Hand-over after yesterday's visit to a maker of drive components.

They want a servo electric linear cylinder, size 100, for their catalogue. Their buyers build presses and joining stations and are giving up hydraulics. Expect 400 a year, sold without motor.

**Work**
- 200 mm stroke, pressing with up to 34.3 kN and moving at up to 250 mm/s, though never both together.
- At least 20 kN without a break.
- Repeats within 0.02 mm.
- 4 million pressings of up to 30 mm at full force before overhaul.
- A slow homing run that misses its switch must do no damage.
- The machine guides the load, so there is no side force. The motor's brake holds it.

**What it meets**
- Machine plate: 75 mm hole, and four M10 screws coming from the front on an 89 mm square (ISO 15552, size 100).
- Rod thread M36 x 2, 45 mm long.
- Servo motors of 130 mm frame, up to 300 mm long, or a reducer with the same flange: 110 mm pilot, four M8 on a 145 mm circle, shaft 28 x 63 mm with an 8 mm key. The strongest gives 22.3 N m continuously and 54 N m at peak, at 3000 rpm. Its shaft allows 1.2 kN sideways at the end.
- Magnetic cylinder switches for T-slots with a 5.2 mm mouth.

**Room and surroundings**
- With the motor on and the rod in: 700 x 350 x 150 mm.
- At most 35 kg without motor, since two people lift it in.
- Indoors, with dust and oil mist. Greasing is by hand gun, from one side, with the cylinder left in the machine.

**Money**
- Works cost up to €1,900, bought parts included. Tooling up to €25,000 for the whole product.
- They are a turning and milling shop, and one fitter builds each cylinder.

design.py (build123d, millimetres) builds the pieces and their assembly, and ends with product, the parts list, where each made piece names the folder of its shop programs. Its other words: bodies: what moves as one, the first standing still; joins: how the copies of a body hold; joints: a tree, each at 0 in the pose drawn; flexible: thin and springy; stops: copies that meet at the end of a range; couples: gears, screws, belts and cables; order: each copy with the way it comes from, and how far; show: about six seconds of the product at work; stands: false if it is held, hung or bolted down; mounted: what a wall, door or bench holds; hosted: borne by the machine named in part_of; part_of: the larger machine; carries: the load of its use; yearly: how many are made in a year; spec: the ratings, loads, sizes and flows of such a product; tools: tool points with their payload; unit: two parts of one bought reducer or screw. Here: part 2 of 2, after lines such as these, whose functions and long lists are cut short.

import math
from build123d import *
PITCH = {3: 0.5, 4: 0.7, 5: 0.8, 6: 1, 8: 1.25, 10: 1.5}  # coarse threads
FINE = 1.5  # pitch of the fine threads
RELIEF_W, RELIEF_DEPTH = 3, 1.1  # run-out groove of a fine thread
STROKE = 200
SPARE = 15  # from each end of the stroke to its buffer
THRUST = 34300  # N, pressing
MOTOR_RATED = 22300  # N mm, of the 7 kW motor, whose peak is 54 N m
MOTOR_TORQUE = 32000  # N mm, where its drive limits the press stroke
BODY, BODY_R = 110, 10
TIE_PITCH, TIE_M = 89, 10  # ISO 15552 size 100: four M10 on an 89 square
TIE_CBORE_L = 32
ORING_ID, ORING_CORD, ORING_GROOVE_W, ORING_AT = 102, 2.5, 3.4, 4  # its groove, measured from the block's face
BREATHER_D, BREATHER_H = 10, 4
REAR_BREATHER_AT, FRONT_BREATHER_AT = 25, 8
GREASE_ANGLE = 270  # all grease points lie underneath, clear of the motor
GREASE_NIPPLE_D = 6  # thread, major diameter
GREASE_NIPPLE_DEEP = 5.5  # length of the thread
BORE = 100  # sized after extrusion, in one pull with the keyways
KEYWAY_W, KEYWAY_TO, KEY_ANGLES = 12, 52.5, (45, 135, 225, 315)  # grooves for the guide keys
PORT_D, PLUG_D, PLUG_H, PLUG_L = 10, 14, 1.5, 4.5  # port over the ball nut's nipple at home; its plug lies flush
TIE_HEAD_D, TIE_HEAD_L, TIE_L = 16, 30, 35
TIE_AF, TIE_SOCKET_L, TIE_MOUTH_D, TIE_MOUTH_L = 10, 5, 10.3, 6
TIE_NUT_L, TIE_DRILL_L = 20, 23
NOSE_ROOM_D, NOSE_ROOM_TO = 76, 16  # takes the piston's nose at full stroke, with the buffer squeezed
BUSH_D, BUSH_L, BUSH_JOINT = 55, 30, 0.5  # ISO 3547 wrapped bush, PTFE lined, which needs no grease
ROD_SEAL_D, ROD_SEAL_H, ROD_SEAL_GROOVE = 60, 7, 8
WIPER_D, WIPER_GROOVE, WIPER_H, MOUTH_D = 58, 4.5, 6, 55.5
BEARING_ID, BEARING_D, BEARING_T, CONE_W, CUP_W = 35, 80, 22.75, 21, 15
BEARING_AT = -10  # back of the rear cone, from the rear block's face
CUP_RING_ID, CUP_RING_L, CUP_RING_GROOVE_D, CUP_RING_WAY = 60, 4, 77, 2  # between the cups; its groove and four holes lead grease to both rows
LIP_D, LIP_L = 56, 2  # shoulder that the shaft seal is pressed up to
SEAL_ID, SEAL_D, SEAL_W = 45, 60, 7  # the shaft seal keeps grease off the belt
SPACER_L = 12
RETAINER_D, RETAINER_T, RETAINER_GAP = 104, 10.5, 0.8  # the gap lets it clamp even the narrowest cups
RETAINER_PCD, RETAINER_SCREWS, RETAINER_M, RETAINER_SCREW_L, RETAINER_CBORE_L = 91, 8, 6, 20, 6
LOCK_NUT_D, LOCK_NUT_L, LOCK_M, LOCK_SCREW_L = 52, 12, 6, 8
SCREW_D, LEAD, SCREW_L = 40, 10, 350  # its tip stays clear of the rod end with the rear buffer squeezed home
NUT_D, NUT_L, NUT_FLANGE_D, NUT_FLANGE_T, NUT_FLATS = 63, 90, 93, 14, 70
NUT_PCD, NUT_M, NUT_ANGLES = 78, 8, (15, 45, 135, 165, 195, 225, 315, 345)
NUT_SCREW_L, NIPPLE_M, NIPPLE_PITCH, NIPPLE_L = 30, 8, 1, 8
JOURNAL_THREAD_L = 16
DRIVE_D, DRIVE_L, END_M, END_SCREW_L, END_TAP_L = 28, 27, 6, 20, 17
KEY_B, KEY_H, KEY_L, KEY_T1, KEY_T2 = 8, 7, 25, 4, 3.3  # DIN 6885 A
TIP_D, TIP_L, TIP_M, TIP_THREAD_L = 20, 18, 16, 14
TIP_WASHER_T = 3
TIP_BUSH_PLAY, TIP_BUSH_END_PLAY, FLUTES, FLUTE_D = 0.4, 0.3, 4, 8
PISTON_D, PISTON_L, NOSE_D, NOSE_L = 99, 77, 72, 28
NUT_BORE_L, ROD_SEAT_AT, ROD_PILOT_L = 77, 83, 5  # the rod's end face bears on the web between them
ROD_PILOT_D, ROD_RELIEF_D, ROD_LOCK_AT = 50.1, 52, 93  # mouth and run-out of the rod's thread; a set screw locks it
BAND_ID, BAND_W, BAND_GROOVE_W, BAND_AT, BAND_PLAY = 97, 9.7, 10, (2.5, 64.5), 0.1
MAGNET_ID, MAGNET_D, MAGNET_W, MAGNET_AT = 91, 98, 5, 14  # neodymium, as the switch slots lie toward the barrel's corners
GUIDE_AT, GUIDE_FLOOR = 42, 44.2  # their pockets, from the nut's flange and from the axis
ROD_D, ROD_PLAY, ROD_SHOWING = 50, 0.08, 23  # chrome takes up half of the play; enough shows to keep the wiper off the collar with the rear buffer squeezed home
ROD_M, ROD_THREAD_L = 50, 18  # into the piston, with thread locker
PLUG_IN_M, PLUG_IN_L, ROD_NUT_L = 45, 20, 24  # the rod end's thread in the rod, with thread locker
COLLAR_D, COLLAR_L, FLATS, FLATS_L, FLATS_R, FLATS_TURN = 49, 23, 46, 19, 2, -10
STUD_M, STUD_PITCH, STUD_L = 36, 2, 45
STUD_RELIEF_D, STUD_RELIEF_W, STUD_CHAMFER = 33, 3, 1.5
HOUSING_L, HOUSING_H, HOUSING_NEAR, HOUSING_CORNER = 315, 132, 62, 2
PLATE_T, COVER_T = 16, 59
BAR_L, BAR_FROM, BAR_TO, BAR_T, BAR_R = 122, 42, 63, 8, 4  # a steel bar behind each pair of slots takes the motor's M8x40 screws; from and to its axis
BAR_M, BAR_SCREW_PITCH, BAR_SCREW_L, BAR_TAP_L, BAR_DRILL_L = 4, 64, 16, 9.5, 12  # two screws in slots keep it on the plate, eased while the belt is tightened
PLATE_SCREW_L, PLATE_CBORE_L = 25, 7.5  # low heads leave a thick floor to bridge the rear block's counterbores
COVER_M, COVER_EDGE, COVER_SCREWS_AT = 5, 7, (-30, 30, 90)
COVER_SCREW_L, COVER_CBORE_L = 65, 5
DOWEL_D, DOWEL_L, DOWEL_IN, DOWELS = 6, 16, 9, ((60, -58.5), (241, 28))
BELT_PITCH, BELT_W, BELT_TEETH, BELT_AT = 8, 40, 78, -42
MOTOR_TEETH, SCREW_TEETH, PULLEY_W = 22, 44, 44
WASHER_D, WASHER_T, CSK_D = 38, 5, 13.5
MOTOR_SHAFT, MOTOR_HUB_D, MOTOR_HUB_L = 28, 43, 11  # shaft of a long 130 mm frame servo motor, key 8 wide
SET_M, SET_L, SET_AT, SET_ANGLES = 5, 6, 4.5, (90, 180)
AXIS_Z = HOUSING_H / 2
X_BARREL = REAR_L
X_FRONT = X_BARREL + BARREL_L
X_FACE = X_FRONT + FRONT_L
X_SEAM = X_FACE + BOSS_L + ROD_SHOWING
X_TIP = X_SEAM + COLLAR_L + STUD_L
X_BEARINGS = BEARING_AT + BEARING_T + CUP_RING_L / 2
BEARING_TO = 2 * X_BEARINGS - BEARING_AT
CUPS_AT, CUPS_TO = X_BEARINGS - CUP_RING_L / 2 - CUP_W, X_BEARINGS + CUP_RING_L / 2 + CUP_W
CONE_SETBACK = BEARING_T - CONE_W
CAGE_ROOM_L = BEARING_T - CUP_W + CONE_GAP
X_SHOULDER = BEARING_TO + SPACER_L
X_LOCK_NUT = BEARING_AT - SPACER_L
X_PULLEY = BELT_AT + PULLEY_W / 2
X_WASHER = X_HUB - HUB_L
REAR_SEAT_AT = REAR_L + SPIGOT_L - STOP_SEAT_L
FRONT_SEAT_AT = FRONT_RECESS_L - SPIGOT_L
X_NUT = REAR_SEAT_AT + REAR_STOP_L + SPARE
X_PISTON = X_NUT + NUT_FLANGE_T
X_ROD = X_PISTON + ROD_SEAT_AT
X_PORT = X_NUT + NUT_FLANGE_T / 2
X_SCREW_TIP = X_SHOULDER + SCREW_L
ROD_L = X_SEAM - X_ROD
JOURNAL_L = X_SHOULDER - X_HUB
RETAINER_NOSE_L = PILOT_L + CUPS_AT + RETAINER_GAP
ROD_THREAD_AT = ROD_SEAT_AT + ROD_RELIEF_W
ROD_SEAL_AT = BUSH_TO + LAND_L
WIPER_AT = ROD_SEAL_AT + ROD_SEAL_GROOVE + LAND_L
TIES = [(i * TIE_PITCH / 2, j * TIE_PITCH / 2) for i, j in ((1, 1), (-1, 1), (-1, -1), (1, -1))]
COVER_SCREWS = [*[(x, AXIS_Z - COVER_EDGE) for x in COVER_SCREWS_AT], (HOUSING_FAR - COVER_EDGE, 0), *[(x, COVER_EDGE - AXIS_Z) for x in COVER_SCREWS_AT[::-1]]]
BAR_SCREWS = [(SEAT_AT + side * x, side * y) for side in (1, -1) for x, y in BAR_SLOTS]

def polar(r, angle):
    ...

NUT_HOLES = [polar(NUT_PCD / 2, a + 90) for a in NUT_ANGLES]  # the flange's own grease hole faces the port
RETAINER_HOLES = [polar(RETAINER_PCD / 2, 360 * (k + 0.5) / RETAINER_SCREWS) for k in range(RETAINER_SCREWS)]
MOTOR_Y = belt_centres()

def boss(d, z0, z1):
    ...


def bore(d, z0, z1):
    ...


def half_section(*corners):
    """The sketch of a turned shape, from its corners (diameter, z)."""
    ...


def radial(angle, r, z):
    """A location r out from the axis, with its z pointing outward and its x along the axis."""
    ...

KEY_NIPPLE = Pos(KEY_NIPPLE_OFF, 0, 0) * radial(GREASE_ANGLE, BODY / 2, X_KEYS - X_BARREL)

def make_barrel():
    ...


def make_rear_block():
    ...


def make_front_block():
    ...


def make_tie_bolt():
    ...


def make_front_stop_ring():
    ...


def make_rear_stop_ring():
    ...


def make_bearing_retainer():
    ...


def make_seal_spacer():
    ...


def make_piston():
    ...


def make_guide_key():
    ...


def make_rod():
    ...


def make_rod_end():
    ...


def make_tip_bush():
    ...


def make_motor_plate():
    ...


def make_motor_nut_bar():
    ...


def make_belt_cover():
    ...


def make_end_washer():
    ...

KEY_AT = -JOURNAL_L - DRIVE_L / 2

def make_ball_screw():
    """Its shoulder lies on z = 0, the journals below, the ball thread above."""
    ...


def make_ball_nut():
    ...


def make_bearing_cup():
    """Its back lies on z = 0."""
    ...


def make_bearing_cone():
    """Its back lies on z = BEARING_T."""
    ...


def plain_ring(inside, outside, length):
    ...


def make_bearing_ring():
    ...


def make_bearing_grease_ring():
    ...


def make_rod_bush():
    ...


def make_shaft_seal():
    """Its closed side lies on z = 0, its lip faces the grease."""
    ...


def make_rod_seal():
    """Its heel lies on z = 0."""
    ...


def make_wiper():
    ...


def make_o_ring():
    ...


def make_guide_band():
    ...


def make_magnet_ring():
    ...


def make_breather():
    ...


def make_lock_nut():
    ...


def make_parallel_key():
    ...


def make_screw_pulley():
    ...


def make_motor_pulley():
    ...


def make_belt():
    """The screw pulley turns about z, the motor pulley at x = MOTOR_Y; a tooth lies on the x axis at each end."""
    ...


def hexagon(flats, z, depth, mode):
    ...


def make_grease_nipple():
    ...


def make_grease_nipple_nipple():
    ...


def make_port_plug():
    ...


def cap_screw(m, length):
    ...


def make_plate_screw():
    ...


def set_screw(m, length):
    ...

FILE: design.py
def make_end_screw():
    with BuildPart() as screw:
        revolve(half_section((0, 0), (2.24 * END_M, 0), (END_M, -0.62 * END_M), (END_M, 0.6 - END_SCREW_L), (END_M - 1.2, -END_SCREW_L), (0, -END_SCREW_L)), Axis.Z)
        hexagon(4, 0, -2.6, Mode.SUBTRACT)
    return screw.part


def make_tip_nut():
    with BuildPart() as nut:
        hexagon(24, 0, 8, Mode.ADD)
        bore(TIP_M, 0, 8)
    return nut.part


def make_dowel():
    with BuildPart() as pin:
        boss(DOWEL_D, 0, DOWEL_L)
        chamfer(pin.edges().filter_by(GeomType.CIRCLE), 0.6)
    return pin.part


# Places in the product
def forward(x, y=0, z=0):
    """At x along the rod, y toward the motor and z above the axis, with the piece's z pointing to the rod's tip."""
    return Plane((x, y, AXIS_Z + z), x_dir=(0, 1, 0), z_dir=(1, 0, 0)).location


def rearward(x, y=0, z=0):
    return forward(x, y, z) * Rot(180, 0, 0)


def copies(name, count):
    return [f"{name}-{k + 1}" for k in range(count)]


def thread(male, d, pitch, start, end):
    start, end = ([0, 0, p] if isinstance(p, (int, float)) else list(p) for p in (start, end))
    return {"male": male, "d": d, "pitch": pitch, "from": start, "to": end}


if __name__ == "__main__":
    tie_bolt, spacer, guide_key, nut_bar = make_tie_bolt(), make_seal_spacer(), make_guide_key(), make_motor_nut_bar()
    cup, cone, o_ring, band, breather, cone_nipple = make_bearing_cup(), make_bearing_cone(), make_o_ring(), make_guide_band(), make_breather(), make_grease_nipple_nipple()
    retainer_screw, nut_screw, bar_screw = cap_screw(RETAINER_M, RETAINER_SCREW_L), cap_screw(NUT_M, NUT_SCREW_L), cap_screw(BAR_M, BAR_SCREW_L)
    plate_screw, cover_screw = make_plate_screw(), cap_screw(COVER_M, COVER_SCREW_L)
    pulley_screw, dowel = set_screw(SET_M, SET_L), make_dowel()
    key_places = [forward(X_PISTON) * radial(a, GUIDE_FLOOR, GUIDE_AT) for a in KEY_ANGLES]
    bearing_places = rearward(X_BEARINGS - CUP_RING_L / 2), forward(X_BEARINGS + CUP_RING_L / 2)
    motor_pulley_place = rearward(X_PULLEY, MOTOR_Y)
    ring_at = ORING_AT + ORING_GROOVE_W / 2
    assembly = Compound(children=[
        forward(X_BARREL) * make_barrel(),  # Barrel-1
        forward(0) * make_rear_block(),  # Rear block-1
        forward(X_FRONT) * make_front_block(),  # Front block-1
        *[rearward(TIE_CBORE_L, y, z) * tie_bolt for y, z in TIES],  # Tie bolt
        *[forward(X_FACE - TIE_CBORE_L, y, z) * tie_bolt for y, z in TIES],  # Tie bolt
        *[forward(x) * o_ring for x in (X_BARREL + ring_at, X_FRONT - ring_at)],  # Barrel O-ring
        *[forward(0) * radial(90, BODY / 2, x) * breather for x in (REAR_BREATHER_AT, X_FRONT + FRONT_BREATHER_AT)],  # Breather
        forward(0) * radial(GREASE_ANGLE, BODY / 2, X_PORT) * make_port_plug(),  # Grease port plug-1
        *[place * cone_nipple for place in (forward(0) * radial(GREASE_ANGLE, BODY / 2, X_BEARINGS), forward(X_BARREL) * KEY_NIPPLE)],  # Cone grease nipple
        forward(REAR_SEAT_AT) * make_rear_stop_ring(),  # Rear stop ring-1
        rearward(X_FRONT + FRONT_SEAT_AT) * make_front_stop_ring(),  # Front stop ring-1
        forward(X_FRONT + NOSE_ROOM_TO) * make_rod_bush(),  # Rod bush-1
        rearward(X_FRONT + ROD_SEAL_AT + ROD_SEAL_GROOVE) * make_rod_seal(),  # Rod seal-1
        forward(X_FRONT + WIPER_AT) * make_wiper(),  # Rod wiper-1
        *[place * cup for place in bearing_places],  # Bearing outer ring
        *[place * cone for place in bearing_places],  # Bearing inner ring
        forward(X_BEARINGS - CUP_RING_L / 2 - CONE_SETBACK) * make_bearing_ring(),  # Bearing spacer ring-1
        forward(X_BEARINGS - CUP_RING_L / 2) * make_bearing_grease_ring(),  # Bearing grease ring-1
        rearward(CUPS_AT) * make_bearing_retainer(),  # Bearing retainer-1
        *[rearward(CUPS_AT - RETAINER_NOSE_L - RETAINER_T + RETAINER_CBORE_L, y, z) * retainer_screw for y, z in RETAINER_HOLES],  # Retainer screw
        forward(CUPS_AT - CAGE_ROOM_L - LIP_L - SEAL_W) * make_shaft_seal(),  # Shaft seal-1
        forward(X_SHOULDER) * make_ball_screw(),  # Ball screw-1
        *[forward(x) * spacer for x in (X_LOCK_NUT, X_SHOULDER - SPACER_L)],  # Seal spacer
        forward(X_LOCK_NUT - LOCK_NUT_L) * make_lock_nut(),  # Lock nut-1
        forward(X_LOCK_NUT - LOCK_NUT_L) * radial(90, BEARING_ID / 2 + LOCK_SCREW_L, LOCK_NUT_L / 2) * set_screw(LOCK_M, LOCK_SCREW_L),  # Lock nut set screw-1
        forward(X_SCREW_TIP + TIP_BUSH_END_PLAY / 2) * make_tip_bush(),  # Tip bush-1
        forward(X_SCREW_TIP + TIP_L) * plain_ring(TIP_M + 1, 30, TIP_WASHER_T),  # Tip washer-1
        forward(X_SCREW_TIP + TIP_L + TIP_WASHER_T) * make_tip_nut(),  # Tip nut, thread lock-1
        forward(X_NUT) * make_ball_nut(),  # Ball nut-1
        forward(X_NUT) * radial(GREASE_ANGLE, NUT_FLANGE_D / 2, NUT_FLANGE_T / 2) * make_grease_nipple(),  # Grease nipple-1
        *[rearward(X_NUT, y, z) * nut_screw for y, z in NUT_HOLES],  # Ball nut screw, thread lock
        forward(X_PISTON) * make_piston(),  # Piston-1
        *[forward(X_PISTON + z + (BAND_GROOVE_W - BAND_W) / 2) * band for z in BAND_AT],  # Guide band
        forward(X_PISTON + MAGNET_AT + 0.1) * make_magnet_ring(),  # Magnet ring-1
        *[place * guide_key for place in key_places],  # Guide key
        forward(X_ROD) * make_rod(),  # Rod-1
        forward(X_PISTON) * radial(KEY_ANGLES[0], ROD_M / 2 + LOCK_SCREW_L, ROD_LOCK_AT) * set_screw(LOCK_M, LOCK_SCREW_L),  # Rod set screw, thread lock-1
        forward(X_SEAM) * Rot(0, 0, FLATS_TURN) * make_rod_end(),  # Rod end-1
        forward(0) * make_motor_plate(),  # Motor plate-1
        *[rearward(PLATE_CBORE_L - PLATE_T, y, z) * plate_screw for y, z in TIES],  # Plate screw
        *[forward(-PLATE_T, MOTOR_Y) * Rot(0, 0, turn) * nut_bar for turn in (0, 180)],  # Motor nut bar
        *[rearward(-PLATE_T - BAR_T, y, z) * bar_screw for y, z in BAR_SCREWS],  # Nut bar screw
        *[rearward(DOWEL_IN - PLATE_T, y, z) * dowel for y, z in DOWELS],  # Cover dowel
        forward(X_SHOULDER) * radial(0, DRIVE_D / 2 - KEY_T1, KEY_AT) * make_parallel_key(),  # Pulley key-1
        rearward(X_PULLEY) * make_screw_pulley(),  # Screw pulley-1
        rearward(X_WASHER) * make_end_washer(),  # End washer-1
        rearward(X_WASHER - WASHER_T + 0.03) * make_end_screw(),  # End screw, thread lock-1
        motor_pulley_place * make_motor_pulley(),  # Motor pulley-1
        *[motor_pulley_place * radial(a, MOTOR_SHAFT / 2 + SET_L, SET_AT - MOTOR_HUB_L) * pulley_screw for a in SET_ANGLES],  # Pulley set screw, thread lock
        forward(BELT_AT) * make_belt(),  # Timing belt-1
        forward(-PLATE_T) * make_belt_cover(),  # Belt cover-1
        *[rearward(COVER_CBORE_L - PLATE_T - COVER_T, y, z) * cover_screw for y, z in COVER_SCREWS],  # Cover screw
    ])

FRONT, REAR, TOP, FAR = [1, 0, 0], [-1, 0, 0], [0, 0, 1], [0, 1, 0]
BALL_SCREW = f"ball screw and nut {SCREW_D} x {LEAD}, thread {SCREW_L} long, six loaded turns, 86.5 kN, preloaded, ends machined"
BEARINGS = f"taper roller bearing 31307, pair matched back to back with both spacer rings, {BEARING_ID} x {BEARING_D} x {BEARING_TO - BEARING_AT:g}"
BRASS_TIP = {"bought": f"brass-tipped set screw M{LOCK_M}x{LOCK_SCREW_L}", "material": "steel", "finish": "blackened steel", "grams": 1, "threads": [thread(True, LOCK_M, PITCH[LOCK_M], 0, -LOCK_SCREW_L)]}
TURN_PER_MM = 360 / LEAD * SCREW_TEETH / MOTOR_TEETH  # degrees of the motor


def made(folder, material, finish, *threads):
    return {"folder": folder, "material": material, "finish": finish, **({"threads": list(threads)} if threads else {})}


def put(names, way, travel):
    return {"put": [names] if isinstance(names, str) else names, "from": way, "travel": travel}


def outward(angle):
    return [0, *polar(1, angle)]


# Electrics: none. Motor, brake, encoder, limit switches and their cables are the buyer's, and run straight to his cabinet.
product = {
    "name": "Servo electric cylinder, size 100, 200 mm stroke: bare axis with parallel motor mount",
    "yearly": 400,
    "part_of": "servo press, whose AC servo motor carries the motor pulley",
    "stands": False,
    "mounted": ["Front block-1"],  # the machine's four M10 screws go into the front tie bolts and draw this face tight
    "pieces": {
        "Barrel": made("barrel", "aluminium 6063-T6", "#d2d3d0 anodised"),
        "Rear block": made("rear_block", "steel C45", "#7c7b76 nickel"),
        "Front block": made("front_block", "steel C45", "#7c7b76 nickel"),
        "Tie bolt": made("tie_bolt", "alloy steel 42CrMo4", "zinc steel", thread(True, TIE_M, PITCH[TIE_M], -TIE_L, -4), thread(False, TIE_M, PITCH[TIE_M], TIE_HEAD_L - TIE_NUT_L, TIE_HEAD_L - TIE_MOUTH_L)),
        "Rear stop ring": made("rear_stop_ring", "TPU", "#c8902a plastic"),
        "Front stop ring": made("front_stop_ring", "TPU", "#c8902a plastic"),
        "Bearing retainer": made("bearing_retainer", "steel C45", "blackened steel"),
        "Seal spacer": made("seal_spacer", "alloy steel 42CrMo4", "ground steel"),
        "Tip bush": made("tip_bush", "acetal (POM)", "white plastic"),
        "Piston": made("piston", "aluminium 7075-T6", "aluminium", thread(False, ROD_M, FINE, ROD_THREAD_AT, PISTON_L + NOSE_L - ROD_PILOT_L)),
        "Guide key": made("guide_key", "acetal (POM)", "white plastic"),
        "Rod": made("rod", "alloy steel 42CrMo4", "chrome", thread(True, ROD_M, FINE, 0, ROD_THREAD_L), thread(False, PLUG_IN_M, FINE, ROD_L - ROD_NUT_L, ROD_L)),
        "Rod end": made("rod_end", "alloy steel 42CrMo4", "nickel", thread(True, PLUG_IN_M, FINE, -PLUG_IN_L, -RELIEF_W), thread(True, STUD_M, STUD_PITCH, COLLAR_L + STUD_RELIEF_W, COLLAR_L + STUD_L)),
        "Motor plate": made("motor_plate", "aluminium 6061-T6", "#1c1c1e anodised"),
        "Belt cover": made("belt_cover", "aluminium 6061-T6", "#1c1c1e anodised"),
        "Motor nut bar": made("motor_nut_bar", "steel C45", "blackened steel"),
        "End washer": made("end_washer", "steel C45", "blackened steel"),
        "Screw pulley": {"bought": f"timing pulley HTD 8M, {SCREW_TEETH} teeth, {BELT_W} mm belt, webbed, no flanges, bore {DRIVE_D} H7, keyway", "material": "steel C45", "finish": "blackened steel", "grams": 1560},
        "Motor pulley": {"bought": f"timing pulley HTD 8M, {MOTOR_TEETH} teeth, {BELT_W} mm belt, two flanges, bore {MOTOR_SHAFT} H7, keyway", "material": "steel C45", "finish": "blackened steel", "grams": 580, "threads": [
            thread(False, SET_M, PITCH[SET_M], *[(*polar(d / 2, a), SET_AT - MOTOR_HUB_L) for d in (MOTOR_SHAFT, MOTOR_HUB_D)]) for a in SET_ANGLES]},
        "Rod bush": {"bought": f"wrapped composite bush {ROD_D} x {BUSH_D} x {BUSH_L}", "material": "mild steel strip with sintered bronze and PTFE lining", "finish": "tin-plated steel", "grams": 93},
        "Ball screw": {"bought": BALL_SCREW, "material": "bearing steel", "finish": "bright steel", "grams": 3820, "threads": [
            thread(True, BEARING_ID, FINE, -JOURNAL_L, JOURNAL_THREAD_L - JOURNAL_L),
            thread(True, TIP_M, FINE, SCREW_L + TIP_L, SCREW_L + TIP_L + TIP_THREAD_L), thread(False, END_M, PITCH[END_M], -JOURNAL_L - DRIVE_L, END_TAP_L - JOURNAL_L - DRIVE_L)]},
        "Ball nut": {"bought": BALL_SCREW, "material": "bearing steel", "finish": "grey steel", "grams": 1470, "threads": [
            thread(False, NIPPLE_M, NIPPLE_PITCH, (0, -NUT_FLANGE_D / 2, NUT_FLANGE_T / 2), (0, NIPPLE_L - NUT_FLANGE_D / 2, NUT_FLANGE_T / 2))]},
        "Bearing outer ring": {"bought": BEARINGS, "material": "bearing steel 100Cr6", "finish": "ground steel", "grams": 175},
        "Bearing inner ring": {"bought": BEARINGS, "material": "bearing steel 100Cr6", "finish": "ground steel", "grams": 345},
        "Bearing spacer ring": {"bought": BEARINGS, "material": "bearing steel 100Cr6", "finish": "ground steel", "grams": 28},
        "Bearing grease ring": {"bought": BEARINGS, "material": "bearing steel 100Cr6", "finish": "ground steel", "grams": 62},
        "Lock nut": {"bought": f"slotted round precision lock nut M{BEARING_ID}x{FINE}, {LOCK_NUT_D} x {LOCK_NUT_L}, for a hook spanner", "material": "steel", "finish": "blackened steel", "grams": 100, "threads": [
            thread(False, BEARING_ID, FINE, 0, LOCK_NUT_L), thread(False, LOCK_M, PITCH[LOCK_M], (0, BEARING_ID / 2, LOCK_NUT_L / 2), (0, LOCK_NUT_D / 2, LOCK_NUT_L / 2))]},
        "Lock nut set screw": BRASS_TIP,
        "Rod set screw, thread lock": BRASS_TIP,
        "Shaft seal": {"bought": f"rotary shaft seal {SEAL_ID} x {SEAL_D} x {SEAL_W}, type A, nbr", "material": "rubber NBR", "finish": "black rubber", "grams": 15},
        "Rod seal": {"bought": f"rod seal {ROD_D} x {ROD_SEAL_D} x {ROD_SEAL_H}, polyurethane u-cup", "material": "TPU", "finish": "blue", "grams": 6},
        "Rod wiper": {"bought": f"rod wiper {ROD_D} x {WIPER_D} x {WIPER_GROOVE}/{WIPER_H}, nbr", "material": "rubber NBR", "finish": "black rubber", "grams": 4},
        "Barrel O-ring": {"bought": f"ORING {ORING_ID}x{ORING_CORD}"},
        "Guide band": {"bought": f"split piston guide ring {BORE} x {BAND_ID} x {BAND_W}, bronze-filled PTFE", "material": "PTFE", "finish": "brown plastic", "grams": 13, "flexible": True},
        "Magnet ring": {"bought": f"rubber-bonded neodymium piston magnet {MAGNET_D} x {MAGNET_ID} x {MAGNET_W}, 0.55 T, magnetised along", "material": "rubber NBR", "finish": "dark grey rubber", "grams": 26},
        "Breather": {"bought": f"sintered bronze breather disc {BREATHER_D} x {BREATHER_H}", "material": "sintered bronze", "finish": "#d8cdb4 paint", "grams": 2},
        "Grease nipple": {"bought": f"flush funnel grease nipple M{NIPPLE_M}x{NIPPLE_PITCH}, headless, slotted", "material": "steel", "finish": "zinc steel", "grams": 3, "threads": [thread(True, NIPPLE_M, NIPPLE_PITCH, 0, -NIPPLE_L)]},
        "Cone grease nipple": {"bought": f"grease nipple M{GREASE_NIPPLE_D}, DIN 71412 A, straight", "material": "zinc steel", "finish": "zinc steel", "grams": 3.1, "threads": [thread(True, GREASE_NIPPLE_D, PITCH[GREASE_NIPPLE_D], -GREASE_NIPPLE_DEEP, 0)]},
        "Grease port plug": {"bought": f"push-in blanking plug for a {PORT_D} hole, flat head, nbr", "material": "rubber NBR", "finish": "black rubber", "grams": 0.5},
        "Timing belt": {"bought": f"high-torque timing belt HTD 8M, 8 mm pitch, aramid-filled teeth, {BELT_W} wide, endless, {BELT_TEETH * BELT_PITCH} long, {BELT_TEETH} teeth", "material": "rubber", "finish": "black rubber", "grams": 130, "flexible": True},
        "Pulley key": {"bought": f"parallel key DIN6885 A {KEY_B} x {KEY_H} x {KEY_L}, steel C45", "material": "steel C45", "finish": "bright steel", "grams": 10},
        "Retainer screw": {"bought": f"ISO4762 M{RETAINER_M}x{RETAINER_SCREW_L}"},
        "Ball nut screw, thread lock": {"bought": f"ISO4762 M{NUT_M}x{NUT_SCREW_L}"},
        "Nut bar screw": {"bought": f"ISO4762 M{BAR_M}x{BAR_SCREW_L}"},
        "Plate screw": {"bought": f"low head socket cap screw DIN 7984 M{TIE_M}x{PLATE_SCREW_L}, class 8.8", "material": "steel", "finish": "blackened steel", "grams": 22, "threads": [thread(True, TIE_M, PITCH[TIE_M], 0, -PLATE_SCREW_L)]},
        "Cover screw": {"bought": f"ISO4762 M{COVER_M}x{COVER_SCREW_L}"},
        "Cover dowel": {"bought": f"ISO2338 {DOWEL_D}x{DOWEL_L}"},
        "End screw, thread lock": {"bought": f"ISO10642 M{END_M}x{END_SCREW_L}"},
        "Pulley set screw, thread lock": {"bought": f"ISO4026 M{SET_M}x{SET_L}", "finish": "blackened steel"},
        "Tip washer": {"bought": f"ISO7089 M{TIP_M}"},
        "Tip nut, thread lock": {"bought": f"ISO4035 M{TIP_M}x{FINE}"},
    },
    "bodies": {
        "frame": ["Barrel-1"],
        "screw": ["Ball screw-1", *copies("Bearing inner ring", 2), "Bearing spacer ring-1", *copies("Seal spacer", 2), "Lock nut-1", "Lock nut set screw-1", "Tip bush-1", "Tip washer-1", "Tip nut, thread lock-1",
                  "Pulley key-1", "Screw pulley-1", "End washer-1", "End screw, thread lock-1"],
        "rod": ["Ball nut-1", "Grease nipple-1", *copies("Ball nut screw, thread lock", 8), "Piston-1", *copies("Guide band", 2), "Magnet ring-1", *copies("Guide key", 4), "Rod-1", "Rod set screw, thread lock-1", "Rod end-1"],
        "input": ["Motor pulley-1", *copies("Pulley set screw, thread lock", 2)],
    },
    "joins": [
        ["Rod bush-1", "Front block-1", "press"], ["Breather-1", "Rear block-1", "press"], ["Breather-2", "Front block-1", "press"], ["Grease port plug-1", "Barrel-1", "press"],
        ["Rear stop ring-1", "Rear block-1", "snap"], ["Front stop ring-1", "Front block-1", "snap"],
        ["Shaft seal-1", "Bearing retainer-1", "press"], ["Rod seal-1", "Front block-1", "snap"],
        *[[pin, "Motor plate-1", "press"] for pin in copies("Cover dowel", 2)],
        *[[key, "Piston-1", "press"] for key in copies("Guide key", 4)],
    ],
    "joints": [
        # The ball screw doesn't lock itself: the buyer's motor and its brake hold the rod
        {"name": "stroke", "type": "slide", "on": "frame", "moves": "rod", "at": [X_FACE, 0, AXIS_Z], "axis": FRONT, "range": [-SPARE, STROKE + SPARE]},
        {"name": "screw", "type": "hinge", "on": "frame", "moves": "screw", "at": [X_BEARINGS, 0, AXIS_Z], "axis": REAR},
        {"name": "motor input", "type": "hinge", "on": "frame", "moves": "input", "at": [BELT_AT, MOTOR_Y, AXIS_Z], "axis": REAR, "hosted": True, "range": [-SPARE * TURN_PER_MM, (STROKE + SPARE) * TURN_PER_MM]},
    ],
    "stops": [
        {"joint": "stroke", "at": -SPARE, "between": ["Ball nut-1", "Rear stop ring-1"]},
        {"joint": "stroke", "at": STROKE + SPARE, "between": ["Piston-1", "Front stop ring-1"]},
    ],
    "couples": [
        {"follows": "stroke", "drive": "screw", "ratio": LEAD / 360, "between": ["Ball nut-1", "Ball screw-1"], "unit": True},
        {"follows": "screw", "drive": "motor input", "ratio": MOTOR_TEETH / SCREW_TEETH, "between": ["Screw pulley-1", "Motor pulley-1"], "belt": "Timing belt-1"},
    ],
    "tools": [{"on": "Rod end-1", "at": [X_TIP, 0, AXIS_Z], "payload_kg": 3500}],  # a thrust along the rod, not a weight hung across it
    "carries": [{"on": ["Rod end-1"], "newtons": THRUST, "way": REAR}],
    "spec": {
        "grams": 28000,
        "size": [X_TIP + PLATE_T + COVER_T, HOUSING_L, HOUSING_H],
        "mates": [["Rod end-1", f"M{STUD_M}x{STUD_PITCH}"], ["Front block-1", f"holes {TIE_PITCH}"]],
        "work": [{"drive": "motor input", "by": "motor", "out": "stroke", "travel": STROKE + 2 * SPARE, "newtons": newtons, "rated": torque}
                 for newtons, torque in ((THRUST, MOTOR_TORQUE), (THRUST * MOTOR_RATED // MOTOR_TORQUE, MOTOR_RATED))],  # pressing, and without a break
        "loads": [{"on": "Rod end-1", "newtons": THRUST, "way": FRONT}],
    },
    "order": [
        {"put": ["Rear block-1"]},
        put("Rear stop ring-1", FRONT, 15),
        put("Barrel O-ring-1", FRONT, 25),
        put("Breather-1", TOP, 10),
        put("Cone grease nipple-1", outward(GREASE_ANGLE), 12),
        {"group": "piston", "steps": [
            {"put": ["Piston-1"]},
            put("Magnet ring-1", REAR, 30),
            put("Guide band-1", REAR, 20),
            put("Guide band-2", FRONT, 45),
            *[put(f"Guide key-{k + 1}", outward(a), 15) for k, a in enumerate(KEY_ANGLES)]]},
        {"group": "spindle", "steps": [
            {"put": ["Ball screw-1", "Ball nut-1"]},
            put("Grease nipple-1", outward(GREASE_ANGLE), 15),
            put("@piston", FRONT, 365),
            put(copies("Ball nut screw, thread lock", 8), REAR, 40),
            put("Tip bush-1", FRONT, 40),
            put("Tip washer-1", FRONT, 20),
            put("Tip nut, thread lock-1", FRONT, 20),
            put("Rod-1", FRONT, 280),
            put("Rod end-1", FRONT, 30),  # 330 N m on its flats, against the ball nut's flats in a vise, tighten both threads of the rod
            put("Rod set screw, thread lock-1", outward(KEY_ANGLES[0]), 15),
            put("Seal spacer-2", REAR, 120)]},
        put("@spindle", FRONT, 135),
        # Bearings and rings go onto the journal one by one, which centres each
        put(["Bearing outer ring-2", "Bearing inner ring-2"], REAR, 110),
        put("Bearing spacer ring-1", REAR, 90),
        put("Bearing grease ring-1", REAR, 90),
        put(["Bearing outer ring-1", "Bearing inner ring-1"], REAR, 85),
        {"group": "retainer", "steps": [{"put": ["Bearing retainer-1"]}, put("Shaft seal-1", REAR, 20)]},
        put("@retainer", REAR, 70),
        put(copies("Retainer screw", RETAINER_SCREWS), REAR, 35),  # crosswise to 8 N m, with thread locker: the flange stands clear, so their torque sets the clamp on the cups
        put("Seal spacer-1", REAR, 65),
        put("Lock nut-1", REAR, 55),
        put("Lock nut set screw-1", TOP, 12),
        put("Barrel-1", FRONT, 535),
        put(copies("Tie bolt", 4), REAR, 80),
        {"group": "head", "steps": [
            {"put": ["Front block-1"]},
            put("Rod bush-1", REAR, 65),
            put("Rod seal-1", FRONT, 25),
            put("Rod wiper-1", FRONT, 12),
            put("Front stop ring-1", REAR, 15),
            put("Barrel O-ring-2", REAR, 20),
            put("Breather-2", TOP, 10)]},
        put("@head", FRONT, 185),  # over a sleeve on the rod end, which guards the lips
        put(copies("Tie bolt", 8)[4:], FRONT, 80),
        put("Grease port plug-1", outward(GREASE_ANGLE), 12),
        put("Cone grease nipple-2", outward(GREASE_ANGLE), 12),
        {"group": "plate", "steps": [
            {"put": ["Motor plate-1"]},
            put(copies("Cover dowel", 2), REAR, 15),
            put(copies("Motor nut bar", 2), REAR, 12),
            put(copies("Nut bar screw", 4), REAR, 25)]},
        put("@plate", REAR, 70),
        put(copies("Plate screw", 4), REAR, 45),
        put("Pulley key-1", FAR, 10),
        put("Screw pulley-1", REAR, 45),
        put("End washer-1", REAR, 10),
        put("End screw, thread lock-1", REAR, 25),
        # In service the pulley is fixed on the motor's shaft and comes in through the seat; the belt is hung on it from the rear, and the screw pulley goes on last, inside the loop
        {"group": "belt drive", "steps": [
            {"put": ["Motor pulley-1"]},
            *[put(f"Pulley set screw, thread lock-{k + 1}", outward(-a), 12) for k, a in enumerate(SET_ANGLES)],
            {"put": ["Timing belt-1"], "path": [[0, MOTOR_Y - 10, 0], [-55, 0, 0]]}]},  # the wide end of its loop passes the flange
        put("@belt drive", REAR, 60),
        put("Belt cover-1", REAR, 60),
        put(copies("Cover screw", len(COVER_SCREWS)), REAR, 80),
    ],
    "show": [
        {"move": {"motor input": (STROKE - 30) * TURN_PER_MM}, "seconds": 1.2},  # approach
        {"move": {"motor input": STROKE * TURN_PER_MM}, "seconds": 1.3, "steady": True},  # press
        {"move": {"motor input": 0}, "seconds": 1.3},  # return
        {"move": {"motor input": STROKE * TURN_PER_MM}, "seconds": 1.3},
        {"move": {"motor input": 0}, "seconds": 1.3},
    ],
}
